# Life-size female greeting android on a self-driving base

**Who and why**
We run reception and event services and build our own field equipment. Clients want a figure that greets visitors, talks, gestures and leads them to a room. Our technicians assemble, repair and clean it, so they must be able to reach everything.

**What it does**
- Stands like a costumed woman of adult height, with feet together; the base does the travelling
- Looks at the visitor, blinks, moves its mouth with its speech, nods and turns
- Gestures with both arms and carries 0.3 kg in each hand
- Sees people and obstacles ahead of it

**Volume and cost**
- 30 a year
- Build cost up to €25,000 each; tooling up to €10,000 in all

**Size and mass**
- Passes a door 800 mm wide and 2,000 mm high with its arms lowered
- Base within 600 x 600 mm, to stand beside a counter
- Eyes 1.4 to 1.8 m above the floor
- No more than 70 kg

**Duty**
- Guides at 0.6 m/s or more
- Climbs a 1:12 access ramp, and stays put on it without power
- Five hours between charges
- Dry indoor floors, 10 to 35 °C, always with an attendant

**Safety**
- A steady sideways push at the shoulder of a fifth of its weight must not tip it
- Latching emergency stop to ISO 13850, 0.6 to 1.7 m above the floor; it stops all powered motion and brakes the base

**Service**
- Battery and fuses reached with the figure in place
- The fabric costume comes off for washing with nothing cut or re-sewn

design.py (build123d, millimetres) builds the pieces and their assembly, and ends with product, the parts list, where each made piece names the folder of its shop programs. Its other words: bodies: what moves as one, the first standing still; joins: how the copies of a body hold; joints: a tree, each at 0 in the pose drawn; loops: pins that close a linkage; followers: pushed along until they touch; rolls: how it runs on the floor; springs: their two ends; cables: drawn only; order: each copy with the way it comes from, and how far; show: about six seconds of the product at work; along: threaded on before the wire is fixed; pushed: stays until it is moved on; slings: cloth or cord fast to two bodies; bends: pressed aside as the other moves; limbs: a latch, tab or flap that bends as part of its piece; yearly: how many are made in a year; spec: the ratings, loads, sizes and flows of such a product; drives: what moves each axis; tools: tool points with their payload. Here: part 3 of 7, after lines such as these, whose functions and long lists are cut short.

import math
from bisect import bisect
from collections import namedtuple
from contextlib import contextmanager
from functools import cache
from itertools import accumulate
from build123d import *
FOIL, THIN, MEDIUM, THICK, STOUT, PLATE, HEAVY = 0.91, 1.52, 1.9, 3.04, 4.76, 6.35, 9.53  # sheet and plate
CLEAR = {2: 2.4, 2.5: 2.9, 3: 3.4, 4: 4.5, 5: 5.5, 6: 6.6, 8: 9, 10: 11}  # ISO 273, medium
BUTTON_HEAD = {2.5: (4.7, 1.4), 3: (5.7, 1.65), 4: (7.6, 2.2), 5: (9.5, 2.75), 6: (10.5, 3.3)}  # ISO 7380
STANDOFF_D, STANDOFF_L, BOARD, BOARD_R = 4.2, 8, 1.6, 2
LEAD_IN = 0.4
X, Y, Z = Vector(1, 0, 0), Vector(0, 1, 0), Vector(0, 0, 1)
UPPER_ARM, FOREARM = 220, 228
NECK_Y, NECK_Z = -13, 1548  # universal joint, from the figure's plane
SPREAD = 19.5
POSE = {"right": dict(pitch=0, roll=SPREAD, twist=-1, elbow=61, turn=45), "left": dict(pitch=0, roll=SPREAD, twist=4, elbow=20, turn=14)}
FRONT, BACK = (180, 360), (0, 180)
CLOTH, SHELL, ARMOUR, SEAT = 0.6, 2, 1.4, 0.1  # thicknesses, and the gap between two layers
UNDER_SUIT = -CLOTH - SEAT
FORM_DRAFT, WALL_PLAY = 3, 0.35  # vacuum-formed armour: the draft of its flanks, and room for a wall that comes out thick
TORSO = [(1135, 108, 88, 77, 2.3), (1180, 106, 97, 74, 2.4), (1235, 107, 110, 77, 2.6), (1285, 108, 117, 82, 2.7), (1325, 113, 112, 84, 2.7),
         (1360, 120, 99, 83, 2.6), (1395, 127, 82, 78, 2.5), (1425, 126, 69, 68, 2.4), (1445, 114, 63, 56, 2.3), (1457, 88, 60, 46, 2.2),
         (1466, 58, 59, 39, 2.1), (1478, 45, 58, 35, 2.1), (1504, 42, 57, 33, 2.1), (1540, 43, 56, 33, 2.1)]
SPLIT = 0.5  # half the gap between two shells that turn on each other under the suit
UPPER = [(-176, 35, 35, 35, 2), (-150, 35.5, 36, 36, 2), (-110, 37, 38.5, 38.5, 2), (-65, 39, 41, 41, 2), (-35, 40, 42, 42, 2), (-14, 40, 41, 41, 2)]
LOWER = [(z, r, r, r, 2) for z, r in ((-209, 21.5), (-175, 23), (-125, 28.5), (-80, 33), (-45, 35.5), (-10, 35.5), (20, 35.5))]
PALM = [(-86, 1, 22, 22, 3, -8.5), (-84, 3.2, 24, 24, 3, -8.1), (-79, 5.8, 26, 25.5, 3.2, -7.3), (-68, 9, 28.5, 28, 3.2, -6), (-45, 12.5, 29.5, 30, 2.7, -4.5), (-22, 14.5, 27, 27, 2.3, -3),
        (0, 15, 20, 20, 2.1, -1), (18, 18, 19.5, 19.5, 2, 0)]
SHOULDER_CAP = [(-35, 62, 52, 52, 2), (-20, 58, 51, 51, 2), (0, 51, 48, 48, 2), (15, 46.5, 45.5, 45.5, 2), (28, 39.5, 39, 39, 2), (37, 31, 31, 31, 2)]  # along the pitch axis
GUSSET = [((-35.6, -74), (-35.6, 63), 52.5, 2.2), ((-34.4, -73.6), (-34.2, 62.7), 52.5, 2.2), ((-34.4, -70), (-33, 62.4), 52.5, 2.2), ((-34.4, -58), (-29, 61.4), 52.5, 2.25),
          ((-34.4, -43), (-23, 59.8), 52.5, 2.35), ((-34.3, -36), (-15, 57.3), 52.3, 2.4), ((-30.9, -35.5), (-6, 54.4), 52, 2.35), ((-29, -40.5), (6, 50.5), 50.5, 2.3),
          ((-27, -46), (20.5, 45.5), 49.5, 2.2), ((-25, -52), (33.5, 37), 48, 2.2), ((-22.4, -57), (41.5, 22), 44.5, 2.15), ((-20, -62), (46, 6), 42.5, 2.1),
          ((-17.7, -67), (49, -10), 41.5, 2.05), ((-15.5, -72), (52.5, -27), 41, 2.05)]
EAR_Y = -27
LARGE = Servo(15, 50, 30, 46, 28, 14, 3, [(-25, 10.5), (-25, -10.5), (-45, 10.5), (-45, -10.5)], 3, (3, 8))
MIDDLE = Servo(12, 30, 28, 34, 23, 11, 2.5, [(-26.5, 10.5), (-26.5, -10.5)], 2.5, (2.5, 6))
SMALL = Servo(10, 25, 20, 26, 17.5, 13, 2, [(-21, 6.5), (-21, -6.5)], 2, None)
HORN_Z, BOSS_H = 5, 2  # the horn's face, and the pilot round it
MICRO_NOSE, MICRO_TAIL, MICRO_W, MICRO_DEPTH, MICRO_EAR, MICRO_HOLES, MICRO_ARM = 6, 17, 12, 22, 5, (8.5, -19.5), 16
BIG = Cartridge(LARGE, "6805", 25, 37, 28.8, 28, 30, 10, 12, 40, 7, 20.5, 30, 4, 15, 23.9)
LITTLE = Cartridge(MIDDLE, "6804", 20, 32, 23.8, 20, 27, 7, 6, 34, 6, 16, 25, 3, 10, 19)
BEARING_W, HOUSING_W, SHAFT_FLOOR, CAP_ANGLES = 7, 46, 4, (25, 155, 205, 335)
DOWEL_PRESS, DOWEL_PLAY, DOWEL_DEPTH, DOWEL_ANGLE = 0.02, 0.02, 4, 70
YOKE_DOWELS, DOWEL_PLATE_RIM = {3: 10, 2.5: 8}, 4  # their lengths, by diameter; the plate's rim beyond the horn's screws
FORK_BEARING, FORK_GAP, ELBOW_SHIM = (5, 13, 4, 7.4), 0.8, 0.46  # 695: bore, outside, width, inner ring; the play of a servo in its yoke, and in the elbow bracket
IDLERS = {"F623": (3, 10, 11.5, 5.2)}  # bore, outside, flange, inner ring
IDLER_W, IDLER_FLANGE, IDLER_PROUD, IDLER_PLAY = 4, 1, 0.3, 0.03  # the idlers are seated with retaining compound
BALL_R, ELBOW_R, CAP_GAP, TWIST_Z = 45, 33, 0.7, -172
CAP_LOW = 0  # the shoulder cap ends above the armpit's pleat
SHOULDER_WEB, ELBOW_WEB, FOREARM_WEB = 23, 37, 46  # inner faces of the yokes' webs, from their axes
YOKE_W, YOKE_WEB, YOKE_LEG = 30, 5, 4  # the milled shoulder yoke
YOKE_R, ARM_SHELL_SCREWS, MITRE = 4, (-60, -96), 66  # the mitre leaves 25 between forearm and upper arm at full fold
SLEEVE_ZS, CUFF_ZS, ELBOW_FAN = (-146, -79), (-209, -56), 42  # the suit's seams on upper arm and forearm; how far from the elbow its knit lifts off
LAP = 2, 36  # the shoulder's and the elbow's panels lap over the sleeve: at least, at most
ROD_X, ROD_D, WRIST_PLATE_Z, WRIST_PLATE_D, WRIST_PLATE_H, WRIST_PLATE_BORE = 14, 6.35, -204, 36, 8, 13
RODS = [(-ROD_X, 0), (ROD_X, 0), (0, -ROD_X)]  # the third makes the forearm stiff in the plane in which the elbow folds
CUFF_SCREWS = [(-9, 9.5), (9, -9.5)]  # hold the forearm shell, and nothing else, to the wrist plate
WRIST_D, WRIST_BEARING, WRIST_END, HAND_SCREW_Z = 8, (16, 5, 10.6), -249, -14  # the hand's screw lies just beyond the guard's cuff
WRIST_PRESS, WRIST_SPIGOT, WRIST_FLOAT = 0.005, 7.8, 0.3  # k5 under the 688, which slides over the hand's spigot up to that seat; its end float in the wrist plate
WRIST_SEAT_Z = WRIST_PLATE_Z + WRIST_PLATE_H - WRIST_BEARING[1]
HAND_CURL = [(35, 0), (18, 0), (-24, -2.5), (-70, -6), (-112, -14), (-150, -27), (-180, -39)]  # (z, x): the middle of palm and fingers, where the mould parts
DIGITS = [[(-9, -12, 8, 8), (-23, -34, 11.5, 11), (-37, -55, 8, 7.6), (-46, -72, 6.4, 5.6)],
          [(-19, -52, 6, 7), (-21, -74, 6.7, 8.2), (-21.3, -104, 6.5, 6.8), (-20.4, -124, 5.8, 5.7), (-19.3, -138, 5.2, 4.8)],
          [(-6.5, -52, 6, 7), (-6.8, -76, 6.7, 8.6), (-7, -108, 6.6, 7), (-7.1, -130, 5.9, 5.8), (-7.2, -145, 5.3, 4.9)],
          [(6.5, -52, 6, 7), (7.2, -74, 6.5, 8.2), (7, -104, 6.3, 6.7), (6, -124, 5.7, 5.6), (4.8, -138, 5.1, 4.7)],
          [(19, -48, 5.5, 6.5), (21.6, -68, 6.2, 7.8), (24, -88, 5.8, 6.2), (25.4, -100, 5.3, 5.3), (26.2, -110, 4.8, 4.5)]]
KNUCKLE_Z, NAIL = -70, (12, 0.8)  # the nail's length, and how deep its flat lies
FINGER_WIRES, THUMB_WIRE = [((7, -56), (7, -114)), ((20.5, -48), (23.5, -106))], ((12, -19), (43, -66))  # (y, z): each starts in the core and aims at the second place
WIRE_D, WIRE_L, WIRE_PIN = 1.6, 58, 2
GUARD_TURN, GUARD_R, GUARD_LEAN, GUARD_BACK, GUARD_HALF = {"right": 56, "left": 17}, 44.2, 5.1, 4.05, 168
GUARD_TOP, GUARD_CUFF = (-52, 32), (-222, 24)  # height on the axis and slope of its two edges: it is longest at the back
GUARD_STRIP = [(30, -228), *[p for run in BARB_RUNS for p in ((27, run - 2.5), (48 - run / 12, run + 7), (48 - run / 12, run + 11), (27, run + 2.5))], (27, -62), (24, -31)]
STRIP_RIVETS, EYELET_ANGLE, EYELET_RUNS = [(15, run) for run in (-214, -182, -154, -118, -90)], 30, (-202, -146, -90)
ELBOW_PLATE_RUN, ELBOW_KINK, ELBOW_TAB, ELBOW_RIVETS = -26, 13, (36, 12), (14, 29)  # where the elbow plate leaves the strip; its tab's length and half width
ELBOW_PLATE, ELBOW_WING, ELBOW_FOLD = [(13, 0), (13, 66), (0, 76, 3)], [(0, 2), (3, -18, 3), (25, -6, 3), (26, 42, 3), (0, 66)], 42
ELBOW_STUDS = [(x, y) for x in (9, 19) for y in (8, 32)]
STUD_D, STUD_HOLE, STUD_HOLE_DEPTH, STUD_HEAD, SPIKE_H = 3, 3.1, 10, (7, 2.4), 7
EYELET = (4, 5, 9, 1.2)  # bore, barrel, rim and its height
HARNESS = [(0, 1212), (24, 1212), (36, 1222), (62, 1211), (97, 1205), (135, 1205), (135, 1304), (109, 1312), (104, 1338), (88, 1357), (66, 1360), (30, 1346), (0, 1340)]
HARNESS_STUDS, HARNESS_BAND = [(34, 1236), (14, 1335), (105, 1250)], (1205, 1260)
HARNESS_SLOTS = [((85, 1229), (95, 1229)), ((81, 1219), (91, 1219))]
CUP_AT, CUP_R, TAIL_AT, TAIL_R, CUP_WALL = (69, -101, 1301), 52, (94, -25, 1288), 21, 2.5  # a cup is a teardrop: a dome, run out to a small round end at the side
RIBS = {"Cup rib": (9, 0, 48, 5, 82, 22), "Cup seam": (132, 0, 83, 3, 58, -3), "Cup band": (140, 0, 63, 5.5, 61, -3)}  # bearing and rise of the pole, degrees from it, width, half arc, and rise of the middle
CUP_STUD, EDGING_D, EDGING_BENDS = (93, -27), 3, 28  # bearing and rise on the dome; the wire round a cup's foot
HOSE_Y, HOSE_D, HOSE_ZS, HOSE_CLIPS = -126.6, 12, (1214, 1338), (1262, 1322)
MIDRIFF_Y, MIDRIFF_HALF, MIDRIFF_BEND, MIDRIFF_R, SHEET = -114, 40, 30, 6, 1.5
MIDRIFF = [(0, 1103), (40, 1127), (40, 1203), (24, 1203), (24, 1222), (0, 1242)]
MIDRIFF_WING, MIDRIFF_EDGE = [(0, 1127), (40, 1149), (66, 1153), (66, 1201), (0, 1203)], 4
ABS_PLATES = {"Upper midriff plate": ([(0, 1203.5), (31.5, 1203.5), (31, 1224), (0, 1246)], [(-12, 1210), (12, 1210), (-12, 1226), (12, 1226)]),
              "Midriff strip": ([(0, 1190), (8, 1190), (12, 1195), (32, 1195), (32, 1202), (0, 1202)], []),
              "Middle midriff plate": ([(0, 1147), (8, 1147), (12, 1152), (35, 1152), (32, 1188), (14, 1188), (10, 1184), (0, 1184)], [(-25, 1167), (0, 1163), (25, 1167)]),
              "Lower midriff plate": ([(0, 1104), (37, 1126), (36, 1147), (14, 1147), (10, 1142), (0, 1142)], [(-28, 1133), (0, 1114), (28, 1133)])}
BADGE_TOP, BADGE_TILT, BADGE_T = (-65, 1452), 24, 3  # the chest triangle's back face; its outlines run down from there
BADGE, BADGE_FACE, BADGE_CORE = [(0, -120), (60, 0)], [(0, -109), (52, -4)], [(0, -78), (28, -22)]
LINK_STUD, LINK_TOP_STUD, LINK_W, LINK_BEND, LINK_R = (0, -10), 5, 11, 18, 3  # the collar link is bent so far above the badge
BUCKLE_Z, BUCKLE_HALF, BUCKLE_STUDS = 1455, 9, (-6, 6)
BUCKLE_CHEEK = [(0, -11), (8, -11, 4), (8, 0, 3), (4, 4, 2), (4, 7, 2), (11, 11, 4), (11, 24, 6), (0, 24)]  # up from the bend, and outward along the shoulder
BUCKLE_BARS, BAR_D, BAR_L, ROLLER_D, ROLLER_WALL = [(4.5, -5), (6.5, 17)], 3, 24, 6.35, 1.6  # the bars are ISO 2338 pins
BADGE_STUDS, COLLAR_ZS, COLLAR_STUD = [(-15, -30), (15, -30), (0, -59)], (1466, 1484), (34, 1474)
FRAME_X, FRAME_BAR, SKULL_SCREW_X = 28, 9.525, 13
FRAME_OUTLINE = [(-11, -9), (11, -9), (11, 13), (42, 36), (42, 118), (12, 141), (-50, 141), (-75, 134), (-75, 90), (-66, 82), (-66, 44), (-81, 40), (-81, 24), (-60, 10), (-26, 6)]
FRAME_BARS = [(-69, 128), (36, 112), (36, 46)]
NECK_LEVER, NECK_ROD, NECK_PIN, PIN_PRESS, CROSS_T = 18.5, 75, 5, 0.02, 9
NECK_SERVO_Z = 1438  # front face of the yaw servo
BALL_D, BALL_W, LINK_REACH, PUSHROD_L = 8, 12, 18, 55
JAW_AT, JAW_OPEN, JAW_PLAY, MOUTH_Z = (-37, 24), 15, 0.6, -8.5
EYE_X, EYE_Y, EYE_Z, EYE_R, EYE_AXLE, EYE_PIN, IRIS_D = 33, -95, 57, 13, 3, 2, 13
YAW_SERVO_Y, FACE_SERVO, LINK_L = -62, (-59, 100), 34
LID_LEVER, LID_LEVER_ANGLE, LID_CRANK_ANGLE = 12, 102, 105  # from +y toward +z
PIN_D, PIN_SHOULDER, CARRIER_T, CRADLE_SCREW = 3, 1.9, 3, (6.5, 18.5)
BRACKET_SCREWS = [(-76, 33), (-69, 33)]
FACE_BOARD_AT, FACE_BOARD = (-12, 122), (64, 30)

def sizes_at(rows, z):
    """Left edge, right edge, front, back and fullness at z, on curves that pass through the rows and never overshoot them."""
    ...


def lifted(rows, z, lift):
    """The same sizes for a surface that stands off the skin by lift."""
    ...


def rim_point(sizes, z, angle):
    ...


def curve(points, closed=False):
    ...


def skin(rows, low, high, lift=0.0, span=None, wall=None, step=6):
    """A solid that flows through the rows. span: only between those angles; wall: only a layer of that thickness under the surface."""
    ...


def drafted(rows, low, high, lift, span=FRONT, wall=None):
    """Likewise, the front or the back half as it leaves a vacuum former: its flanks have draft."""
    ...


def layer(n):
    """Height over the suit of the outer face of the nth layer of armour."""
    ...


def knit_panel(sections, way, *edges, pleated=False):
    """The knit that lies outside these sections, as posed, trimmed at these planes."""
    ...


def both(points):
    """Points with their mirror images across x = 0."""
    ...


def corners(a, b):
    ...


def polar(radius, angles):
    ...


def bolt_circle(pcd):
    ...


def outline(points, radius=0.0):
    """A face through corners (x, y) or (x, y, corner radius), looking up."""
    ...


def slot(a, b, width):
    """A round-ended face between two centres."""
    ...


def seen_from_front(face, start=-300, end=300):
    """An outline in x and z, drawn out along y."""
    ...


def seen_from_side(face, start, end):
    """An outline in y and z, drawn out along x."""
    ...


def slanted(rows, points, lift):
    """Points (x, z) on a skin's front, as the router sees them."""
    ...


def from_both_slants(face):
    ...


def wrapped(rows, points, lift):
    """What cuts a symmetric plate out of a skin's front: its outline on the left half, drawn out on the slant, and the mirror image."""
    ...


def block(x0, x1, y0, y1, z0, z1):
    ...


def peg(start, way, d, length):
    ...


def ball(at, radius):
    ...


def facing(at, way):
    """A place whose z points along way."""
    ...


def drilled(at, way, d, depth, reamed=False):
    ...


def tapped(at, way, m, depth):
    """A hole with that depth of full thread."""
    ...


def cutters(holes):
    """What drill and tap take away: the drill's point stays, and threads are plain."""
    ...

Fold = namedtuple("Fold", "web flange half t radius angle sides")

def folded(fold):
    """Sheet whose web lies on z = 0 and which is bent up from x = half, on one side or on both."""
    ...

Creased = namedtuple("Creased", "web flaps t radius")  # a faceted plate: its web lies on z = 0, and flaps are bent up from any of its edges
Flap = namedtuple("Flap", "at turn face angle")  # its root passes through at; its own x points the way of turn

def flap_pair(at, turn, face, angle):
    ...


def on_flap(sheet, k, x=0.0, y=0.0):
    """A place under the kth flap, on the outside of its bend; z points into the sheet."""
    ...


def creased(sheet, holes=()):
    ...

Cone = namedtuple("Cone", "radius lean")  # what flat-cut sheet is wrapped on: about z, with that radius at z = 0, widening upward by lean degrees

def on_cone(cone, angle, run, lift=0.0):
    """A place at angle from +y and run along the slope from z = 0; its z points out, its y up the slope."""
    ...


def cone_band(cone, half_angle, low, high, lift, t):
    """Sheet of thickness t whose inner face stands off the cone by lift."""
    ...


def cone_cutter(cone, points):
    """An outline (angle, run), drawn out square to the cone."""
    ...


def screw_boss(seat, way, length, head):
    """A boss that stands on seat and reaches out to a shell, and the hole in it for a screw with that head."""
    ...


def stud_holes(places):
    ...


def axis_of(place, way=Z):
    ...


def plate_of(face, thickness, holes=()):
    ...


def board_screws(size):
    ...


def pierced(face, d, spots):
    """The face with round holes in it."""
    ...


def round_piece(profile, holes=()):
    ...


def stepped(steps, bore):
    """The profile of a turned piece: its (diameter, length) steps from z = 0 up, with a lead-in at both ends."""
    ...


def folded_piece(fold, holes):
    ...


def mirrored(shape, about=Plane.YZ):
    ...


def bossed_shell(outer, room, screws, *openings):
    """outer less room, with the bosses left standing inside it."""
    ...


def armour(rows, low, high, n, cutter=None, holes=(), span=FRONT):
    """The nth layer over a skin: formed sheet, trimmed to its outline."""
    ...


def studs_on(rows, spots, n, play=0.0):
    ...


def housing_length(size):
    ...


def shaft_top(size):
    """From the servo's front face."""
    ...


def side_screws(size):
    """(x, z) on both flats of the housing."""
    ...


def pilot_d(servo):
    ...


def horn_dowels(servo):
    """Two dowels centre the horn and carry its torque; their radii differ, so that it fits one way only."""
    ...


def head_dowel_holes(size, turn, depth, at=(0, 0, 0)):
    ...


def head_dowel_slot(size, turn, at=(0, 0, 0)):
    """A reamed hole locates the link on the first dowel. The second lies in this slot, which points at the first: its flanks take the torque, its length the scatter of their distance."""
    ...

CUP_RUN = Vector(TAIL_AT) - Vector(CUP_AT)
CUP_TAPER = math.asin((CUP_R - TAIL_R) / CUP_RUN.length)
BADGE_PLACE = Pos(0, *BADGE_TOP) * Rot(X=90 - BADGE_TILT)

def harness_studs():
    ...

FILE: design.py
def harness_slots():
    return [slot(*slanted(TORSO, ends, layer(1)), 3.5) for ends in HARNESS_SLOTS]


@cache
def make_chest_harness():
    slots = [solid for face in harness_slots() for solid in from_both_slants(face)]
    return armour(TORSO, 1195, 1372, 1, wrapped(TORSO, HARNESS, layer(1)), stud_holes(harness_studs()) + slots)


@cache
def harness_bed():
    return drafted(TORSO, 1195, 1375, layer(1) + WALL_PLAY / 2)


def harness_pad(pad, *hollows):
    """A block that is bedded on the harness."""
    return solid_of(pad, less=[harness_bed(), *hollows])


@cache
def make_midriff_spacer():
    return harness_pad(block(-16, 16, MIDRIFF_Y, -100, 1213, 1234))


def hose_clip(z):
    return harness_pad(block(-7, 7, HOSE_Y + 2, -100, z - 4, z + 4), peg((0, HOSE_Y, z - 5), Z, HOSE_D + 0.1, 10))


@cache
def make_lower_hose_clip():
    return hose_clip(HOSE_CLIPS[0])


@cache
def make_upper_hose_clip():
    return hose_clip(HOSE_CLIPS[1])


@cache
def make_harness_back():
    return solid_of(skin(TORSO, *HARNESS_BAND, layer(1), (0.1, 179.9), ARMOUR))


def cup_body(grow):
    taper, length = math.degrees(CUP_TAPER), CUP_RUN.length
    with BuildPart() as body:
        with BuildSketch(Plane.XZ):
            with BuildLine():
                dome = CenterArc((0, 0), CUP_R + grow, -90, 90 + taper)
                tail = CenterArc((0, length), TAIL_R + grow, taper, 90 - taper)
                Line(dome @ 1, tail @ 0)
                Line(tail @ 1, dome @ 0)
            make_face()
        revolve(axis=Axis.Z)
    return frame(CUP_AT, Z.cross(CUP_RUN), CUP_RUN) * body.solid()


def off_cup(point):
    """How far a point lies outside the left cup."""
    way = CUP_RUN.normalized()
    along = (point - Vector(CUP_AT)).dot(way)
    out = (point - Vector(CUP_AT) - way * along).length
    run = min(max(along - out * math.tan(CUP_TAPER), 0), CUP_RUN.length)
    return math.hypot(along - run, out) - CUP_R + run * math.sin(CUP_TAPER)


def heading(side, bearing, rise):
    """From straight ahead, outward by bearing and up by rise."""
    return axis_of(Rot(Z=side * bearing) * Rot(X=-rise), -Y)


def cup_centre(side):
    return Vector(side * CUP_AT[0], *CUP_AT[1:])


def rib_cone(name):
    """The cone that touches the dome along the middle of that bright strip."""
    from_pole = RIBS[name][2]
    return Cone((CUP_R + SEAT / 2) * math.sin(math.radians(from_pole)), from_pole - 90)


def rib_place(name, side):
    bearing, rise, from_pole, _, _, middle = RIBS[name]
    pole = heading(side, bearing, rise)
    return frame(cup_centre(side) + pole * (CUP_R + SEAT / 2) * math.cos(math.radians(from_pole)), heading(side, bearing - 90, middle).cross(pole), pole)


def rib_studs(name):
    """One on each end, in the strip's own frame."""
    return [on_cone(rib_cone(name), end * (RIBS[name][4] - 4), 0, FOIL + SEAT) for end in (-1, 1)]


def cup_stud(side):
    way = heading(side, *CUP_STUD)
    return facing(cup_centre(side) + way * (CUP_R + 0.05), way)


@cache
def make_left_cup():
    with BuildPart() as cup:
        add(cup_body(0))
        add([cup_body(-CUP_WALL), harness_bed()], mode=Mode.SUBTRACT)
        add(stud_holes([cup_stud(1)]), mode=Mode.SUBTRACT)
    return cup.part


@cache
def make_right_cup():
    return mirrored(make_left_cup())


@cache
def edging_corners():
    """Where the straights of the edging meet: it lies in the nook between cup and harness, and its ends meet under the arm."""
    def nook(turn):
        (across, up), = polar(1, [turn])
        near, far = 0, 100
        while far - near > 0.01:
            reach = (near + far) / 2
            z = TAIL_AT[2] + reach * up
            point = rim_point(lifted(TORSO, z, layer(1) + 2 * SEAT + WALL_PLAY + EDGING_D / 2), z, 310 + reach * across / 2)
            glue_line = 1.5 * SEAT if point.Y < TAIL_AT[1] else 4 * SEAT  # wider round the small end
            near, far = (reach, far) if off_cup(point) < EDGING_D / 2 + glue_line else (near, reach)
        return point

    line = Edge.make_spline([nook(turn) for turn in range(0, 360, 4)], periodic=True)
    points = [line @ (0.003 + 0.994 * k / (EDGING_BENDS + 1)) for k in range(EDGING_BENDS + 2)]
    return [p - (a + b - p * 2) / 8 for a, p, b in zip([points[-2], *points], points, [*points[1:], points[1]])]


def edging_bends():
    """(start, end, angle, radius) of each bend."""
    points, bends = edging_corners(), []
    for a, p, b in zip(points, points[1:], points[2:]):
        angle = (p - a).get_angle(b - p)
        slope = math.tan(math.radians(angle / 2))
        radius = min(math.floor((min((p - a).length, (b - p).length) - EDGING_D) / 2 / slope), CUP_R)
        bends.append((p + (a - p).normalized() * radius * slope, p + (b - p).normalized() * radius * slope, angle, radius))
    return bends


@cache
def make_left_cup_edging():
    here, *_, last = edging_corners()
    with BuildPart() as edging:
        with BuildLine() as path:
            for start, end, _, _ in edging_bends():
                Line(here, start)
                TangentArc(start, end, tangent=start - here)
                here = end
            Line(here, last)
        with BuildSketch(Plane(last, z_dir=last - here)):
            Circle(EDGING_D / 2)
        sweep(path=path.wire())
    return edging.part


@cache
def make_right_cup_edging():
    return mirrored(make_left_cup_edging())

def cup_rib(name):
    _, _, _, width, half_arc, _ = RIBS[name]
    return solid_of(cone_band(rib_cone(name), half_arc, -width / 2, width / 2, 0, FOIL))


@cache
def make_cup_rib():
    return cup_rib("Cup rib")


@cache
def make_cup_seam():
    return cup_rib("Cup seam")


@cache
def make_cup_band():
    return cup_rib("Cup band")


def midriff_fold(edging):
    """The white plate, or the steel one behind it that shows as a bright edge."""
    drop, t = (MIDRIFF_EDGE, FOIL) if edging else (0, SHEET)
    web = outline(both([(x, z - drop * (z < 1160)) for x, z in MIDRIFF]))
    wing = outline([(x, z - drop * (z < 1160), 3 * (x > 0)) for x, z in MIDRIFF_WING])
    return Fold(web, wing, MIDRIFF_HALF, t, MIDRIFF_R + (0 if edging else FOIL), MIDRIFF_BEND, 2)


def midriff_studs():
    return [at for _, studs in ABS_PLATES.values() for at in studs]


@cache
def make_midriff_edging():
    return folded_piece(midriff_fold(True), [])


def midriff_holes():
    return [drilled((x, z, SHEET), -Z, STUD_HOLE, 4) for x, z in midriff_studs()]


@cache
def make_midriff_plate():
    return folded_piece(midriff_fold(False), midriff_holes())


def midriff_overlay_face(name):
    edge, studs = ABS_PLATES[name]
    return pierced(outline(both(edge), 1), STUD_HOLE, studs)


@cache
def make_upper_midriff_plate():
    return plate_of(midriff_overlay_face("Upper midriff plate"), SHEET)


@cache
def make_midriff_strip():
    return plate_of(midriff_overlay_face("Midriff strip"), SHEET)


@cache
def make_middle_midriff_plate():
    return plate_of(midriff_overlay_face("Middle midriff plate"), SHEET)


@cache
def make_lower_midriff_plate():
    return plate_of(midriff_overlay_face("Lower midriff plate"), SHEET)


@cache
def make_midriff_boss():
    with BuildPart() as boss:
        with BuildSketch():
            RegularPolygon(15, 6)
        extrude(amount=6)
        Cylinder(10, 10, align=(Align.CENTER, Align.CENTER, Align.MIN))
        with Locations((0, 0, 10)):
            Hole(6.5, 6)
        chamfer(boss.edges().group_by(Axis.Z)[-1], 0.8)
    return boss.part


def buckle_place(side):
    """On top of the shoulder, at the seam, with its y outward."""
    z = BUCKLE_Z
    x, slope = sizes_at(TORSO, z)[1], (sizes_at(TORSO, z - 1)[1] - sizes_at(TORSO, z + 1)[1]) / 2
    return Location(Plane((side * x, 0, z), x_dir=Y * -side, z_dir=(side, 0, slope))) * Pos(0, 0, 0.15)


def buckle_sheet():
    ends = BUCKLE_CHEEK[0][1], BUCKLE_CHEEK[-1][1]
    web = pierced(outline(both([(BUCKLE_HALF, y) for y in ends])), STUD_HOLE, [(0, y) for y in BUCKLE_STUDS])
    return Creased(web, flap_pair((BUCKLE_HALF, 0), 0, outline(BUCKLE_CHEEK), 90), THIN, THIN)


def buckle_bars():
    """Their middles, with z along them."""
    return [facing((0, y, 2 * THIN + rise), X) for rise, y in BUCKLE_BARS]


def buckle_holes():
    return [drilled(bar.position - X * (BUCKLE_HALF + 2 * THIN), X, BAR_D - DOWEL_PRESS, BAR_L + 3, reamed=True) for bar in buckle_bars()]


@cache
def make_shoulder_buckle():
    """A channel whose cheeks carry two rollers."""
    return creased(buckle_sheet(), buckle_holes())


ROLLER_L = 2 * BUCKLE_HALF + 2.5


@cache
def make_buckle_roller():
    return solid_of(ring(ROLLER_D - 2 * ROLLER_WALL, ROLLER_D, -ROLLER_L / 2, ROLLER_L / 2))


COLLAR = [(z, *sizes_at(TORSO, z)[1:]) for z in COLLAR_ZS]  # a straight band across the hollow of the neck


def collar_studs():
    return studs_on(COLLAR, both([COLLAR_STUD]), 1)


@cache
def make_collar():
    with BuildPart() as collar:
        add(skin(COLLAR, *COLLAR_ZS, layer(1), FRONT, ARMOUR))
    return collar.part


@cache
def make_collar_back():
    with BuildPart() as collar:
        add(skin(COLLAR, *COLLAR_ZS, layer(1), (0.2, 179.8), ARMOUR))
    return collar.part


LINK_PLACE = BADGE_PLACE * Pos(0, 0, BADGE_T + SHEET + 0.05)


def collar_link_sheet():
    def leaf(stud):
        """From the bend to a round end about its stud."""
        end = stud + LINK_W / 2
        return pierced(outline([(0, -LINK_W / 2), (end, -LINK_W / 2, 5), (end, LINK_W / 2, 5), (0, LINK_W / 2)]), STUD_HOLE, [(stud, 0)])

    return Creased(Pos(0, LINK_BEND) * Rot(Z=-90) * leaf(LINK_BEND - LINK_STUD[1]), [Flap((0, LINK_BEND), 90, leaf(LINK_TOP_STUD), BADGE_TILT)], THIN, LINK_R)


def link_studs():
    return [LINK_PLACE * place * Pos(0, 0, THIN) for place in (on_flap(collar_link_sheet(), 0, LINK_TOP_STUD), Pos(*LINK_STUD))]


@cache
def make_chest_badge():
    """The triangle's bright base, with the pad that lies on the chest."""
    with BuildPart() as badge:
        with BuildSketch(BADGE_PLACE):
            add(outline(both(BADGE), 3))
        extrude(amount=BADGE_T)
        add((BADGE_PLACE * peg((0, -45, 1), -Z, 36, 25)).cut(skin(TORSO, 1370, 1440, SEAT, FRONT)))
    return badge.part


@cache
def make_collar_link():
    return creased(collar_link_sheet())


def badge_face_face():
    return pierced(outline(both(BADGE_FACE), 1.5), STUD_HOLE, BADGE_STUDS)


def badge_core_face():
    return pierced(outline(both(BADGE_CORE), 4), STUD_HOLE, BADGE_STUDS)


@cache
def make_badge_face():
    return plate_of(badge_face_face(), SHEET)


@cache
def make_badge_core():
    return plate_of(badge_core_face(), SHEET)


# ================================================================ arms
# The upper arm's pieces are measured from the shoulder, with +x outward; those of elbow and forearm from the elbow; the hand's from the wrist.
TWIST_SERVO_Z = -UPPER_ARM + ELBOW_WEB + MEDIUM + shaft_top(LITTLE)
TURN_SERVO_Z = -FOREARM_WEB - THICK - SMALL.depth


def yoke_inside(servo):
    """Half the width between a yoke's legs."""
    return servo.depth / 2 + HORN_Z


def yoke_leg(reach, root, tip):
    """From the bend to a round end about the axis, which lies reach away."""
    with BuildSketch() as leg:
        with BuildLine():
            end = ThreePointArc((reach, -tip), (reach + tip, 0), (reach, tip))
            Polyline(end @ 1, (0, root), (0, -root), end @ 0)
        make_face()
    return leg.face()


def yoke_holes(servo, z, leg, nose):
    """The horn is screwed to the leg on +x, with its own x along nose, and the dowels slide through; the idler bearing floats in the other. The axis lies at z."""
    x = yoke_inside(servo) + leg
    horn = [drilled((x, y, z + dz), -X, CLEAR[servo.screw], leg + 2) for y, dz in bolt_circle(servo.pcd)]
    dowels = [drilled(Vector(x, 0, z) + nose * u, -X, servo.dowel[0] + DOWEL_PLAY, leg + 2, reamed=True) for u, _ in horn_dowels(servo)]
    return horn + dowels + [drilled((-x, 0, z), X, FORK_BEARING[1] + IDLER_PLAY, leg + 2, reamed=True)]


def dowel_plate_face(servo):
    with BuildSketch() as plate:
        Circle(servo.pcd / 2 + DOWEL_PLATE_RIM)
    return plate.face()


def dowel_plate_holes(servo):
    """The dowels are pressed into this plate alone. An M3 screw in its middle thread bears on the yoke and draws them out."""
    dowels = [drilled((x, y, MEDIUM), -Z, servo.dowel[0] - DOWEL_PRESS, MEDIUM + 2, reamed=True) for x, y in horn_dowels(servo)]
    return [*dowels, tapped((0, 0, MEDIUM), -Z, 3, MEDIUM + 1), *(drilled((x, y, MEDIUM), -Z, CLEAR[servo.screw], MEDIUM + 2) for x, y in bolt_circle(servo.pcd))]


@cache
def make_shoulder_dowel_plate():
    return plate_of(dowel_plate_face(LARGE), MEDIUM, dowel_plate_holes(LARGE))


@cache
def make_elbow_dowel_plate():
    return plate_of(dowel_plate_face(MIDDLE), MEDIUM, dowel_plate_holes(MIDDLE))


def shoulder_yoke_face():
    """Seen from above. The web takes the roll servo's whole torque in torsion."""
    inner, tip = yoke_inside(LARGE), YOKE_WEB + SHOULDER_WEB + 13
    return outline(both([(inner + YOKE_LEG, 0, 7), (inner + YOKE_LEG, tip, 1), (inner, tip, 1), (inner, YOKE_WEB, 5)]))


def shoulder_yoke_holes():
    web = [drilled((x, y, 0), Z, CLEAR[BIG.screw], YOKE_WEB + 2) for x, y in bolt_circle(BIG.pcd)] + head_dowel_holes(BIG, 90, YOKE_WEB + 2)[:1]
    return yoke_holes(LARGE, YOKE_WEB + SHOULDER_WEB, YOKE_LEG, Y) + web


@cache
def make_shoulder_yoke():
    with BuildPart() as yoke:
        extrude(Plane.XZ * shoulder_yoke_face(), YOKE_W / 2, both=True)
        add(cutters(shoulder_yoke_holes()), mode=Mode.SUBTRACT)
        extrude(head_dowel_slot(BIG, 90), YOKE_WEB, dir=Z, mode=Mode.SUBTRACT)
    return yoke.part


def roll_servo_bolts():
    return [(y, x) for x, y in LARGE.holes]


def twist_housing_screws():
    return [(x, TWIST_SERVO_Z - z) for x, z in side_screws(LITTLE)]


def arm_plate_face():
    low = TWIST_SERVO_Z - housing_length(LITTLE)
    face = pierced(outline([(15, -19), (-15, -19), (-15, low), (15, low)], 3), CLEAR[3], roll_servo_bolts() + twist_housing_screws())
    with BuildSketch() as plate:
        add(face)
        add([slot((0, -75), (0, -85), 14), slot((0, -109), (0, -133), 14)], mode=Mode.SUBTRACT)
    return plate.face()


def arm_plate_holes():
    return [tapped((0, z, THICK), -Z, 3, THICK + 1) for z in ARM_SHELL_SCREWS]


@cache
def make_arm_plate():
    return plate_of(arm_plate_face(), THICK, arm_plate_holes())


def arm_shell_screws():
    return [facing((0, HOUSING_W / 2 + THICK, hole.at.Y), Y) for hole in arm_plate_holes()]


@cache
def make_outer_arm_shell():
    """The half on the horn's side: a ball that turns under the shoulder cap, and the upper arm."""
    outer = skin(UPPER, TWIST_Z + SPLIT, -14, UNDER_SUIT).fuse(ball((0, 0, 0), BALL_R))
    room = skin(UPPER, TWIST_Z - 1, -14, UNDER_SUIT - SHELL).fuse(ball((0, 0, 0), BALL_R - 1.8))
    screws = [screw_boss(place.position, Y, 25, BUTTON_HEAD[3][0]) for place in arm_shell_screws()]
    opening = outline([(0, 0), *polar(90, (36, 90, 150, 206))])  # for the shaft, the cap's boss and the cable, over the whole roll
    with BuildPart() as shell:
        add(bossed_shell(outer, room, screws))
        add(seen_from_front(opening, -23, 23), mode=Mode.SUBTRACT)
        split(bisect_by=Plane((0, 0.05, 0), z_dir=Y))
    return shell.part


@cache
def make_inner_arm_shell():
    return mirrored(make_outer_arm_shell(), Plane.XZ)


@cache
def make_sleeve():
    with BuildPart() as sleeve:
        add(skin(UPPER, *SLEEVE_ZS, 0, FRONT, CLOTH))
    return sleeve.part


@cache
def make_forearm_sleeve():
    with BuildPart() as sleeve:
        add(skin(LOWER, *CUFF_ZS, 0, FRONT, CLOTH))
    return sleeve.part


def shoulder_sections():
    """From the bodice's armhole over the cap and across the armpit onto the sleeve."""
    def on_arm(z):
        left, right, front, _, n = lifted(UPPER, z, SEAT)
        return *((Rot(Y=-SPREAD) * Pos(x, 0, z)).position for x in (left, right)), front, n

    rows = [(Vector(x0, 0, z0), Vector(x1, 0, z1), depth, n) for (x0, z0), (x1, z1), depth, n in GUSSET]
    lap = [on_arm(SLEEVE_ZS[1] - LAP[1] * k / 4) for k in range(5)]
    return [*rows, tuple((a + b) / 2 for a, b in zip(rows[-1], lap[0])), *lap]


def shoulder_panel(way):
    """Its lower edge is level."""
    armpit = (Rot(Y=-SPREAD) * Pos(lifted(UPPER, SLEEVE_ZS[1], SEAT)[0], 0, SLEEVE_ZS[1] - LAP[0])).position
    return knit_panel(shoulder_sections(), way, Plane(armpit, z_dir=Z), pleated=True)


@cache
def make_outer_shoulder_panel():
    """Over the outer arm shell."""
    return shoulder_panel(Y)


@cache
def make_inner_shoulder_panel():
    return shoulder_panel(-Y)


def elbow_sections(hand):
    """From the sleeve over the twist joint, round the elbow's point and across its crook, to the forearm's sleeve; from the elbow, with z up the forearm."""
    fold, top = POSE[hand]["elbow"], UPPER_ARM + SLEEVE_ZS[0] + LAP[1]

    def across(place, rows, z, ease=0.0):
        _, half, front, back, n = lifted(rows, z, ease - CLOTH)
        return (place * Pos(0, -front, z)).position, (place * Pos(0, back, z)).position, half, n

    upper = [across(Pos(0, 0, UPPER_ARM), UPPER, top + (ELBOW_FAN - top) * k / 6 - UPPER_ARM, SEAT + CLOTH * (k < 5)) for k in range(7)]
    lower = [across(Rot(X=-fold), LOWER, -ELBOW_FAN + (CUFF_ZS[1] + SEAT + ELBOW_FAN) * k / 2) for k in range(3)]
    fan = []
    for t in (k / 8 for k in range(1, 8)):
        r = upper[-1][2] + (lower[0][2] - upper[-1][2]) * min(2 * t, 1)
        crook, bend = Vector(0, -r, r * math.tan(math.radians(fold / 2))), r * math.radians(fold)
        run = t * (2 * ELBOW_FAN + bend) - ELBOW_FAN
        wound = min(max(run, 0), bend)
        fan.append((upper[-1][0] * (1 - t) ** 2 + crook * 2 * t * (1 - t) + lower[0][0] * t ** 2, (Rot(X=-math.degrees(wound / r)) * Pos(0, r, wound - run)).position,
                    r + t * (1 - t), 2 + fold / 400 * t * (1 - t)))
    return [(a.rotate(Axis.X, fold), b.rotate(Axis.X, fold), half, n) for a, b, half, n in upper + fan + lower]


def elbow_panel(hand, way):
    """Its upper edge runs to a point on the side of the arm."""
    z = SLEEVE_ZS[0] + LAP[0]
    _, _, front, back, _ = lifted(UPPER, z, SEAT)
    before, behind = ((Rot(X=POSE[hand]["elbow"]) * Pos(0, y, UPPER_ARM + z)).position for y in (-front, back))
    return knit_panel(elbow_sections(hand), way, Plane(before, z_dir=Y), Plane(behind, z_dir=-Z))


@cache
def make_right_outer_elbow_panel():
    return elbow_panel("right", -X)


@cache
def make_right_inner_elbow_panel():
    return elbow_panel("right", X)


@cache
def make_left_outer_elbow_panel():
    return elbow_panel("left", X)


@cache
def make_left_inner_elbow_panel():
    return elbow_panel("left", -X)


CAP_SCREW_X = -SHOULDER_WEB - YOKE_WEB - BIG.head_h / 2


@cache
def make_shoulder_cap():
    along = Location(Plane((0, 0, 0), x_dir=Z, z_dir=X))
    outer = along * skin(SHOULDER_CAP, SHOULDER_CAP[0][0], SHOULDER_CAP[-1][0])
    pocket = along * skin(SHOULDER_CAP, SHOULDER_CAP[0][0] - 1, -8, -2.5)
    edge = Plane((0, 0, 0), x_dir=Y, z_dir=(-math.sin(math.radians(40)), 0, math.cos(math.radians(40)))).offset(3)
    with BuildPart() as cap:
        add(outer)
        add(ball((0, 0, 0), BALL_R + CAP_GAP), mode=Mode.SUBTRACT)
        add(pocket.split(edge.offset(2)).cut(ball((0, 0, 0), BALL_R + CAP_GAP + 1.8), block(-40, 0, -6, 6, 0, 70)), mode=Mode.SUBTRACT)
        add(block(-35, CAP_SCREW_X + 5, -5.5, 5.5, 15, 50).cut(peg((-40, 0, 0), X, BIG.head + 0.1, 20)))
        add(screw_boss((CAP_SCREW_X, 0, 55), Z, 10, BUTTON_HEAD[3][0])[1], mode=Mode.SUBTRACT)
        add(peg((CAP_SCREW_X, 0, 10), Z, CLEAR[3], 50), mode=Mode.SUBTRACT)
        split(bisect_by=edge)
        split(bisect_by=Plane.XY.offset(CAP_LOW))
    return cap.part


def elbow_bracket_fold():
    """Wider than the servo by the shim, so that the case slides in at any scatter of the bends."""
    half, r = (MIDDLE.depth + ELBOW_SHIM) / 2 - 2, 2
    reach = ELBOW_WEB - r + MIDDLE.holes[0][0] + 5
    return Fold(outline(corners(half, 14)), outline([(0, -14), (reach, -14, 3), (reach, 14, 3), (0, 14)]), half, MEDIUM, r, 90, 2)


def elbow_bracket_dowels():
    at = (ELBOW_SHIM / 2, 0, 0)
    return head_dowel_holes(LITTLE, 90, 4, at)[0], head_dowel_slot(LITTLE, 90, at)


def elbow_bracket_holes():
    x = (MIDDLE.depth + ELBOW_SHIM) / 2 + MEDIUM
    bolts = [drilled((x, y, MEDIUM + ELBOW_WEB + u), -X, CLEAR[MIDDLE.bolt], 4) for u, y in MIDDLE.holes]
    bolts += [drilled((-x, y, MEDIUM + ELBOW_WEB + u), X, CLEAR[MIDDLE.bolt], 4) for u, y in MIDDLE.holes]
    web = [drilled((x + ELBOW_SHIM / 2, y, 0), Z, CLEAR[LITTLE.screw], 4) for x, y in bolt_circle(LITTLE.pcd)]
    return bolts + web


@cache
def make_elbow_bracket():
    dowel_hole, dowel_slot = elbow_bracket_dowels()
    with BuildPart() as bracket:
        add(folded(elbow_bracket_fold()))
        add(cutters([*elbow_bracket_holes(), dowel_hole]), mode=Mode.SUBTRACT)
        extrude(dowel_slot, MEDIUM, dir=Z, mode=Mode.SUBTRACT)
    return bracket.part


def elbow_shim_face():
    return pierced(slot(*MIDDLE.holes, 7), CLEAR[MIDDLE.bolt], MIDDLE.holes)


@cache
def make_elbow_shim():
    return plate_of(elbow_shim_face(), ELBOW_SHIM)


CUP_SCREW_Z = ELBOW_WEB + MEDIUM + LITTLE.head_h / 2


def elbow_cup(way):
    """Half of the elbow's ball, slotted for the forearm yoke's legs."""
    top, leg = UPPER_ARM + TWIST_Z - SPLIT, yoke_inside(MIDDLE)

    def body(wall):
        with BuildPart() as solid:
            with BuildSketch(Plane.XZ):
                with BuildLine():
                    arc = CenterArc((0, 0), ELBOW_R - wall, -90, 90)
                    side = Spline(arc @ 1, (UPPER[0][1] + UNDER_SUIT - wall, top + wall), tangents=[(0, 1), (0.03, 1)])
                    Polyline(side @ 1, (0, top + wall), arc @ 0)
                make_face()
            revolve(axis=Axis.Z)
        return solid.solid()

    sweep = outline([(-60, 42), (-20, 27), (8, 14), (13, 0), (24, -50), (-60, -50)])
    with BuildPart() as cup:
        add(bossed_shell(body(0), body(1.8), [screw_boss((0, way * (LITTLE.head / 2 + 0.05), CUP_SCREW_Z), Y * way, 25, BUTTON_HEAD[3][0])]))
        add([seen_from_side(sweep, side * (leg - 0.8), side * (leg + THICK + 0.8)) for side in (-1, 1)], mode=Mode.SUBTRACT)
        add(seen_from_side(outline([(0, 0), *polar(60, (-43, -105, -167))]), -3.5, 3.5), mode=Mode.SUBTRACT)  # the lead goes straight into the forearm at any fold
        split(bisect_by=Plane((0, way * 0.05, 0), z_dir=Y * way))
    return cup.part


@cache
def make_front_elbow_cup():
    return elbow_cup(-1)


@cache
def make_rear_elbow_cup():
    return elbow_cup(1)


def forearm_yoke_fold():
    half = yoke_inside(MIDDLE) - YOKE_R
    web = outline([(half, -14), (half, 14), (12, 14, 1.5), (12, 26, 3), (-12, 26, 3), (-12, 14, 1.5), (-half, 14), (-half, -14),
                   (-6, -14, 1.5), (-6, -19, 3), (6, -19, 3), (6, -14, 1.5)])
    return Fold(web, yoke_leg(FOREARM_WEB - YOKE_R, 14, 11), half, THICK, YOKE_R, 90, 2)


def forearm_yoke_holes():
    servo = [tapped((v, -u, 0), Z, SMALL.bolt, THICK + 1) for u, v in SMALL.holes]
    return yoke_holes(MIDDLE, THICK + FOREARM_WEB, THICK, -Z) + servo + [drilled((x, y, 0), Z, CLEAR[3], 5) for x, y in RODS]


@cache
def make_forearm_yoke():
    return folded_piece(forearm_yoke_fold(), forearm_yoke_holes())


ROD_L = -FOREARM_WEB - THICK - WRIST_PLATE_Z - WRIST_PLATE_H


def forearm_rod_holes():
    return [tapped((0, 0, 0), Z, 3, 9), tapped((0, 0, ROD_L), -Z, 3, 9)]


@cache
def make_forearm_rod():
    with BuildPart() as rod:
        Cylinder(ROD_D / 2, ROD_L, align=(Align.CENTER, Align.CENTER, Align.MIN))
        add(cutters(forearm_rod_holes()), mode=Mode.SUBTRACT)
    return rod.part


def wrist_plate_holes():
    return [drilled((x, y, 0), Z, CLEAR[3], WRIST_PLATE_H + 2) for x, y in RODS] + [tapped((x, y, 0), Z, 3, WRIST_PLATE_H + 1) for x, y in CUFF_SCREWS]


@cache
def make_wrist_plate():
    """The seat opens toward the elbow: the plate slides on over the bearing, which is already on its shaft."""
    seat, floor = (WRIST_BEARING[0] + IDLER_PLAY) / 2, WRIST_SEAT_Z - WRIST_FLOAT - WRIST_PLATE_Z
    *wall, (_, top) = stepped([(WRIST_PLATE_D, WRIST_PLATE_H)], WRIST_PLATE_BORE)
    return round_piece([*wall, (seat + LEAD_IN, top), (seat, top - LEAD_IN), (seat, floor), (WRIST_PLATE_BORE / 2, floor)], wrist_plate_holes())


WRIST_SHAFT = [(WRIST_SPIGOT, WRIST_SEAT_Z - WRIST_END), (WRIST_D + WRIST_PRESS, WRIST_BEARING[1]), (9, TURN_SERVO_Z - HORN_Z - 4 - WRIST_SEAT_Z - WRIST_BEARING[1]), (SMALL.horn, 4)], 0


def wrist_shaft_holes():
    top = TURN_SERVO_Z - HORN_Z - WRIST_END
    hand = tapped((WRIST_SPIGOT / 2, 0, HAND_SCREW_Z - FOREARM - WRIST_END), -X, 3, WRIST_SPIGOT + 1)
    return [hand, *(drilled((x, y, top), -Z, CLEAR[SMALL.screw], 5) for x, y in bolt_circle(SMALL.pcd))]


@cache
def make_wrist_shaft():
    return round_piece(stepped(*WRIST_SHAFT), wrist_shaft_holes())


@cache
def make_forearm_shell():
    """Slides on from the wrist; mitred in front so that the elbow can fold."""
    low, floor, leg = LOWER[0][0], WRIST_PLATE_Z, yoke_inside(MIDDLE) + THICK + 0.2
    ribs = [block(side * leg, side * 40, -1.5, 1.5, -44, -28) for side in (-1, 1)]
    mitre = math.radians(MITRE)
    with BuildPart() as shell:
        add(skin(LOWER, low, -10, UNDER_SUIT))
        add(skin(LOWER, floor, -9, UNDER_SUIT - SHELL).cut(*ribs), mode=Mode.SUBTRACT)
        add([peg((0, 0, floor - SHELL), -Z, 38, 10), peg((0, 0, floor + 1), -Z, 13, 10)], mode=Mode.SUBTRACT)
        add([peg((x, y, floor + 1), -Z, d, 10) for d, spots in ((BUTTON_HEAD[3][0] + 0.8, RODS), (CLEAR[3], CUFF_SCREWS)) for x, y in spots], mode=Mode.SUBTRACT)
        add(seen_from_front(slot((0, 0), (0, -17), 7), 20, 50), mode=Mode.SUBTRACT)  # cable way
        split(bisect_by=Plane((0, 0, 0), z_dir=(0, math.sin(mitre), -math.cos(mitre))).offset(1.5))
    return shell.part


GUARD = Cone(GUARD_R, GUARD_LEAN)


def guard_eyelets():
    return [on_cone(GUARD, 180 + side * EYELET_ANGLE, run, ARMOUR) for side in (-1, 1) for run in EYELET_RUNS]


def strip_rivets():
    return [on_cone(GUARD, angle, run, layer(1) + ARMOUR) for angle, run in both(STRIP_RIVETS)]


def elbow_plate_sheet():
    length, half = ELBOW_TAB
    tab = pierced(outline([(0, -half), (length, -half, 4), (length, half, 4), (0, half)]), STUD_HOLE, [(x, 0) for x in ELBOW_RIVETS])
    wings = flap_pair(ELBOW_PLATE[0], 0, pierced(outline(ELBOW_WING), STUD_HOLE, ELBOW_STUDS), ELBOW_FOLD)
    return Creased(outline(both(ELBOW_PLATE)), [*wings, Flap((0, 0), -90, tab, ELBOW_KINK)], ARMOUR, 3)


def elbow_plate_place():
    """Its tab lies on the strip."""
    return on_cone(GUARD, 0, ELBOW_PLATE_RUN, layer(2) + ARMOUR) * Rot(X=180) * Rot(Z=90) * on_flap(elbow_plate_sheet(), 2).inverse()


def elbow_rivets():
    return [on_cone(GUARD, 0, ELBOW_PLATE_RUN - x, layer(2) + ARMOUR) for x in ELBOW_RIVETS]


@cache
def make_forearm_guard():
    band = cone_band(GUARD, GUARD_HALF, -250, 0, 0, ARMOUR)
    for (z, slope), way in ((GUARD_TOP, -1), (GUARD_CUFF, 1)):
        band = band.split(Plane((0, 0, z), z_dir=(0, math.tan(math.radians(slope)), way)))
    with BuildPart() as guard:
        thicken(band.faces().sort_by(SortBy.AREA)[-1], -ARMOUR)  # its edges are cut square
        add([*stud_holes(strip_rivets() + elbow_rivets()), *(place * peg((0, 0, 1), -Z, EYELET[1] + 0.1, 4) for place in guard_eyelets())], mode=Mode.SUBTRACT)
    return guard.part


@cache
def make_guard_strip():
    with BuildPart() as strip:
        add(cone_band(GUARD, 75, -250, 0, layer(1), ARMOUR))
        add(cone_cutter(GUARD, both(GUARD_STRIP)), mode=Mode.INTERSECT)
        add(stud_holes(strip_rivets() + elbow_rivets()), mode=Mode.SUBTRACT)
    return strip.part


@cache
def make_elbow_plate():
    return creased(elbow_plate_sheet())


# ---------------------------------------------------------------- hands: the left one's palm faces -x, its thumb -y
def in_hand(y, z):
    """On the hand's middle surface."""
    return Vector(sizes_at([(at, 0, 0, 0, 0, x) for at, x in reversed(HAND_CURL)], z)[0], y, z)


def wire_place(root, aim, side):
    start, end = (in_hand(side * y, z) for y, z in (root, aim))
    return facing(start, end - start)


def wire_places(thumb_side=-1):
    return [*(wire_place(*ends, side) for ends in FINGER_WIRES for side in (-1, 1)), wire_place(*THUMB_WIRE, thumb_side)]


def digit(joints):
    """It curls with the hand, tapers from joint to joint and ends round, with a nail on its back."""
    line = Edge.make_spline([in_hand(y, z) for y, z, _, _ in joints])
    girths, (*_, wide, thick) = [(z, 0, wide, thick, 0) for _, z, wide, thick in reversed(joints)], joints[-1]

    def across(t):
        return Plane(line @ t, x_dir=X - (line % t) * (line % t).X, z_dir=line % t)

    count = round(line.length / 5)
    sections = [(across(k / count), *sizes_at(girths, (line @ (k / count)).Z)[2:4]) for k in range(count + 1)]
    sections += [(across(1).offset(wide * s), wide * c, thick * c) for c, s in polar(1, (25, 45, 62, 76))]
    with BuildPart() as part:
        add(Solid.make_loft([Wire([curve([plane.from_local_coords((-b * c, a * s)) for c, s in polar(1, range(0, 360, 30))], closed=True)]) for plane, a, b in sections]))
        add(across(1) * Rot(Y=-3) * seen_from_side(slot((0, 2 * wide - NAIL[0]), (0, wide), 2 * wide), thick - NAIL[1], 2 * thick), mode=Mode.SUBTRACT)
    return part.solid()


@cache
def hand_body():
    return skin(PALM, PALM[0][0], PALM[-1][0], step=4).fuse(*(digit(joints) for joints in DIGITS))

def palm_core_body():
    with BuildPart() as core:
        add(seen_from_front(outline([(2.5, -6), (-4.5, -6), (-6.5, -30), (-9, -65), (-2, -65), (0.5, -30)])))
        add(seen_from_side(outline(both([(9, 0), (18, -16), (18, -30), (24, -44), (24, -58), (16, -70)])), -20, 20), mode=Mode.INTERSECT)
        add(peg((0, 0, PALM[-1][0] + 1), -Z, 15, PALM[-1][0] - WRIST_END - FOREARM + 5))
    return core.part


@cache
def make_palm_core():
    with BuildPart() as core:
        add(palm_core_body())
        add([place * peg((0, 0, 0), Z, WIRE_D + 0.1, WIRE_L) for place in [*wire_places(), wire_place(*THUMB_WIRE, 1)]], mode=Mode.SUBTRACT)
        add(peg((0, 0, WRIST_END + FOREARM - 0.5), Z, WRIST_SPIGOT + 0.2, 45), mode=Mode.SUBTRACT)
        add([peg((0, 0, HAND_SCREW_Z), -X, CLEAR[3], 10), peg((-6.5, 0, HAND_SCREW_Z), -X, 6.4, 5)], mode=Mode.SUBTRACT)
    return core.part


@cache
def make_finger_wire():
    with BuildPart() as wire:
        Cylinder(WIRE_D / 2, WIRE_L, align=(Align.CENTER, Align.CENTER, Align.MIN))
    return wire.part


def hand_insert():
    """What stands in the mould: the core and its wires."""
    return palm_core_body().fuse(*(place * make_finger_wire() for place in wire_places()))


def hand_screw_way():
    return peg((-5, 0, HAND_SCREW_Z), -X, 6.4, 25)


def wire_pins():
    """Notched pins of the mould cradle each wire near its tip, from the palm's side, while the cold-curing silicone is poured."""
    return [peg((place * Pos(0, 0, WIRE_L - 5)).position - X * 0.2, -X, WIRE_PIN, 25) for place in wire_places()]


@cache
def make_left_hand():
    with BuildPart() as hand:
        add(hand_body())
        add([hand_insert(), hand_screw_way()], mode=Mode.SUBTRACT)
        add(wire_pins(), mode=Mode.SUBTRACT)
    return hand.part


@cache
def make_right_hand():
    return mirrored(make_left_hand())


# ================================================================ neck and head: from the universal joint
FRAME_OUT = FRAME_X + MEDIUM
CRANK_X = FRAME_OUT - HORN_Z - THICK  # inner face of a neck crank
PUSHROD_X = CRANK_X - BALL_W / 2
POST_HALF = PUSHROD_X - BALL_W / 2
POST_FOOT = NECK_SERVO_Z + shaft_top(LITTLE) - NECK_Z
CROSS_HALF = FRAME_X - IDLER_FLANGE - IDLER_PROUD
LINK_X = FRAME_OUT - MICRO_EAR - HORN_Z  # inner face of a face servo's arm
PITCH_CRANK = (FACE_SERVO[0] - MICRO_ARM, FACE_SERVO[1])
PITCH_PIN = (PITCH_CRANK[0], PITCH_CRANK[1] - LINK_L)
LID_CRANK = tuple(at + reach for at, reach in zip(FACE_SERVO, polar(MICRO_ARM, [LID_CRANK_ANGLE])[0]))
LID_PIN = tuple(at + reach for at, reach in zip((EYE_Y, EYE_Z), polar(LID_LEVER, [LID_LEVER_ANGLE])[0]))
EAR = Pos(0, EAR_Y, 0)


def neck_post_face():
    """Seen from the side: a foot on the yaw shaft, a column and the fork."""
    y, foot = -NECK_Y, POST_FOOT
    return outline([(y - 17, foot, 1), (y + 17, foot, 1), (y + 17, foot + 6, 1), (y + 5.5, foot + 6, 3.5), (y + 5.5, -22, 6), (y + 9.3, -12, 6), (y + 9.3, 5, 3), (7, 5, 1),
                    (7, -13, 3.5), (-7, -13, 3.5), (-7, 5, 1), (-12, 5, 1), (-12, -17, 4), (y - 5.5, -25, 6), (y - 5.5, foot + 6, 3.5), (y - 17, foot + 6, 1)])


def neck_post_screws():
    return [(0, -NECK_Y + side * LITTLE.pcd / 2) for side in (-1, 1)]


def neck_post_holes():
    feet = [drilled((x, y, POST_FOOT), Z, CLEAR[3], 8) for x, y in neck_post_screws()]
    access = drilled((*neck_post_screws()[0], -12), -Z, 6.5, 16)
    dowels = head_dowel_holes(LITTLE, 45, 3, (0, -NECK_Y, POST_FOOT))[:1]
    return [*feet, access, *dowels, drilled((0, -12, 0), Y, NECK_PIN - PIN_PRESS, 26, reamed=True), tapped((POST_HALF, NECK_LEVER, 0), -X, 3, 2 * POST_HALF + 1)]


@cache
def make_neck_post():
    with BuildPart() as post:
        extrude(Plane.YZ * neck_post_face(), POST_HALF, both=True)
        add(cutters(neck_post_holes()), mode=Mode.SUBTRACT)
        extrude(head_dowel_slot(LITTLE, 45, (0, -NECK_Y, POST_FOOT)), 3, dir=Z, mode=Mode.SUBTRACT)
    return post.part


def neck_cross_holes():
    return [drilled((0, -6.8, 0), Y, NECK_PIN + 0.03, 16, reamed=True), *(tapped((x, 0, 0), (-x, 0, 0), 3, 8) for x in (-CROSS_HALF, CROSS_HALF))]


def neck_cross_face():
    return outline(both([(9, 6.8, 5), (15, 4, 8), (CROSS_HALF, 4), (CROSS_HALF, -4), (15, -4, 8), (9, -6.8, 5)]))


@cache
def make_neck_cross():
    with BuildPart() as cross:
        extrude(neck_cross_face(), CROSS_T / 2, both=True)
        add(cutters(neck_cross_holes()), mode=Mode.SUBTRACT)
    return cross.part


def neck_crank_face():
    with BuildSketch() as crank:
        add(yoke_leg(NECK_LEVER, 8.5, 4))
        Circle(9)
    return crank.face()


def neck_crank_holes():
    return [tapped((NECK_LEVER, 0, THICK), -Z, 3, THICK + 1), *(drilled((x, y, THICK), -Z, CLEAR[SMALL.screw], 5) for x, y in bolt_circle(SMALL.pcd))]


@cache
def make_neck_crank():
    return plate_of(neck_crank_face(), THICK, neck_crank_holes())


def face_board_screws():
    return [(FACE_BOARD_AT[0] + y, FACE_BOARD_AT[1] + z) for y, z in board_screws(FACE_BOARD)]


def frame_plate_face(side):
    """Cut out for a neck servo and a face servo; the right one also takes the jaw servo."""
    face = pierced(outline(FRAME_OUTLINE, 5), CLEAR[3], FRAME_BARS + BRACKET_SCREWS)
    face = pierced(face, pilot_d(SMALL) + 0.3, [(0, NECK_ROD)] + [JAW_AT] * (side < 0))
    y, z = FACE_SERVO
    with BuildSketch() as plate:
        add(face)
        with Locations((y, z + (MICRO_TAIL - MICRO_NOSE) / 2)):
            RectangleRounded(MICRO_W + 0.4, MICRO_NOSE + MICRO_TAIL + 0.4, 0.3, mode=Mode.SUBTRACT)
        add(slot((-36, 58), (-36, 84), 22), mode=Mode.SUBTRACT)  # cable way
    return plate.face()


def frame_plate_holes(side):
    y, z = FACE_SERVO
    threads = [(v, NECK_ROD - u) for u, v in SMALL.holes] + [(y, z - u) for u in MICRO_HOLES] + [(JAW_AT[0] + u, JAW_AT[1] + v) for u, v in SMALL.holes] * (side < 0)
    holes = [tapped((*at, MEDIUM), -Z, 2, MEDIUM + 1) for at in threads]
    holes += [drilled((*at, MEDIUM), -Z, IDLERS["F623"][1] + IDLER_PLAY, 4, reamed=True) for at in [(0, 0)] + [JAW_AT] * (side > 0)]
    return holes + [drilled((*at, MEDIUM), -Z, STANDOFF_D, 4) for at in face_board_screws()] * (side > 0)


@cache
def make_left_frame_plate():
    return plate_of(frame_plate_face(1), MEDIUM, frame_plate_holes(1))


@cache
def make_right_frame_plate():
    return plate_of(frame_plate_face(-1), MEDIUM, frame_plate_holes(-1))


def frame_bar_holes():
    ends = [tapped((x, 0, 0), (-x, 0, 0), 3, 7) for x in (-FRAME_X, FRAME_X)]
    return ends + [tapped((x, FRAME_BAR / 2, 0), -Y, 3, FRAME_BAR + 1) for x in (-SKULL_SCREW_X, SKULL_SCREW_X)]


@cache
def make_frame_bar():
    with BuildPart() as bar:
        Box(2 * FRAME_X, FRAME_BAR, FRAME_BAR)
        add(cutters(frame_bar_holes()), mode=Mode.SUBTRACT)
    return bar.part


# ---------------------------------------------------------------- eyes, lids and jaw
EYE = Pos(0, EYE_Y, EYE_Z)  # on the axle between the eyes
PILOT = 1.7  # for the thread-forming pivot screws


@cache
def make_eye_bracket():
    with BuildPart() as bracket:
        add(block(-FRAME_X, FRAME_X, -80, -65, 28, 38))
        add(seen_from_side(outline([(-70, 28), (-88, 28), (EYE_Y - 4, 46), (EYE_Y - 4, EYE_Z), (EYE_Y + 4, EYE_Z), (EYE_Y + 6, 44), (-70, 36)]), -3, 3))
        add(peg((-3, EYE_Y, EYE_Z), X, 8.4, 6))
        add(peg((-4, EYE_Y, EYE_Z), X, EYE_AXLE + SEAT, 8), mode=Mode.SUBTRACT)
        add([peg((side * FRAME_X, y, z), X * -side, 2.4, 10) for y, z in BRACKET_SCREWS for side in (-1, 1)], mode=Mode.SUBTRACT)
    return bracket.part


@cache
def make_eye_cradle():
    """Pitches on the axle, and takes the carrier under its bar; from the axle's middle."""
    x, y = CRADLE_SCREW
    low, high = CARRIER_T / 2, CARRIER_T / 2 + 3
    with BuildPart() as cradle:
        for side in (-1, 1):
            add([peg((side * 3.3, 0, 0), X * side, 7, 4), seen_from_side(outline([(0, -2), (11, -2), (14.5, low), (14.5, high), (9, high), (0, 2)]), side * 3.3, side * 7.3)])
        add(block(-x - 3, x + 3, 14, y + 2.8, low, high))
        add([peg((-10, 0, 0), X, EYE_AXLE + 0.2, 20), *(peg((side * x, y, 0), Z, 2.4, 6) for side in (-1, 1))], mode=Mode.SUBTRACT)
    return cradle.part


@cache
def make_eye_carrier():
    """Holds both eyes and the yaw servo; from the axle's middle."""
    servo, (lug_y, lug_z) = YAW_SERVO_Y - EYE_Y, (PITCH_PIN[0] - EYE_Y, PITCH_PIN[1] - EYE_Z)
    lug_x = LINK_X - PIN_SHOULDER
    bosses = [*((0, servo - u, 5.1) for u in MICRO_HOLES), *((x, y, 6.6) for x, y in both([CRADLE_SCREW]))]
    with BuildPart() as carrier:
        with BuildSketch():
            add(outline([(EYE_X + 2.5, 15), (EYE_X + 2.5, 22), (10, 24), (10, servo + 23), (-10, servo + 23), (-10, 24), (-EYE_X - 2.5, 22), (-EYE_X - 2.5, 15)], 1))
            add([slot((side * EYE_X, 0), (side * EYE_X, 17), 5) for side in (-1, 1)])
            with Locations((0, servo + (MICRO_TAIL - MICRO_NOSE) / 2)):
                Rectangle(MICRO_W + 0.4, MICRO_NOSE + MICRO_TAIL + 0.4, mode=Mode.SUBTRACT)
            with Locations((-EYE_X, 0), (EYE_X, 0)):
                Circle(EYE_PIN / 2 + 0.1, mode=Mode.SUBTRACT)
        extrude(amount=CARRIER_T / 2, both=True)
        add([peg((x, y, CARRIER_T / 2), -Z, 4.4, depth) for x, y, depth in bosses])
        add([peg((x, y, CARRIER_T / 2), -Z, 1.8, depth) for x, y, depth in bosses], mode=Mode.SUBTRACT)
        add(seen_from_side(slot((lug_y - 1, 2), (lug_y, lug_z), 6), lug_x - 5, lug_x))
        add(peg((lug_x, lug_y, lug_z), -X, PILOT, 6), mode=Mode.SUBTRACT)
    return carrier.part


EYE_LEVER_Z = CARRIER_T / 2 - MICRO_EAR - HORN_Z  # underside of the eye levers and of the yaw servo's arm
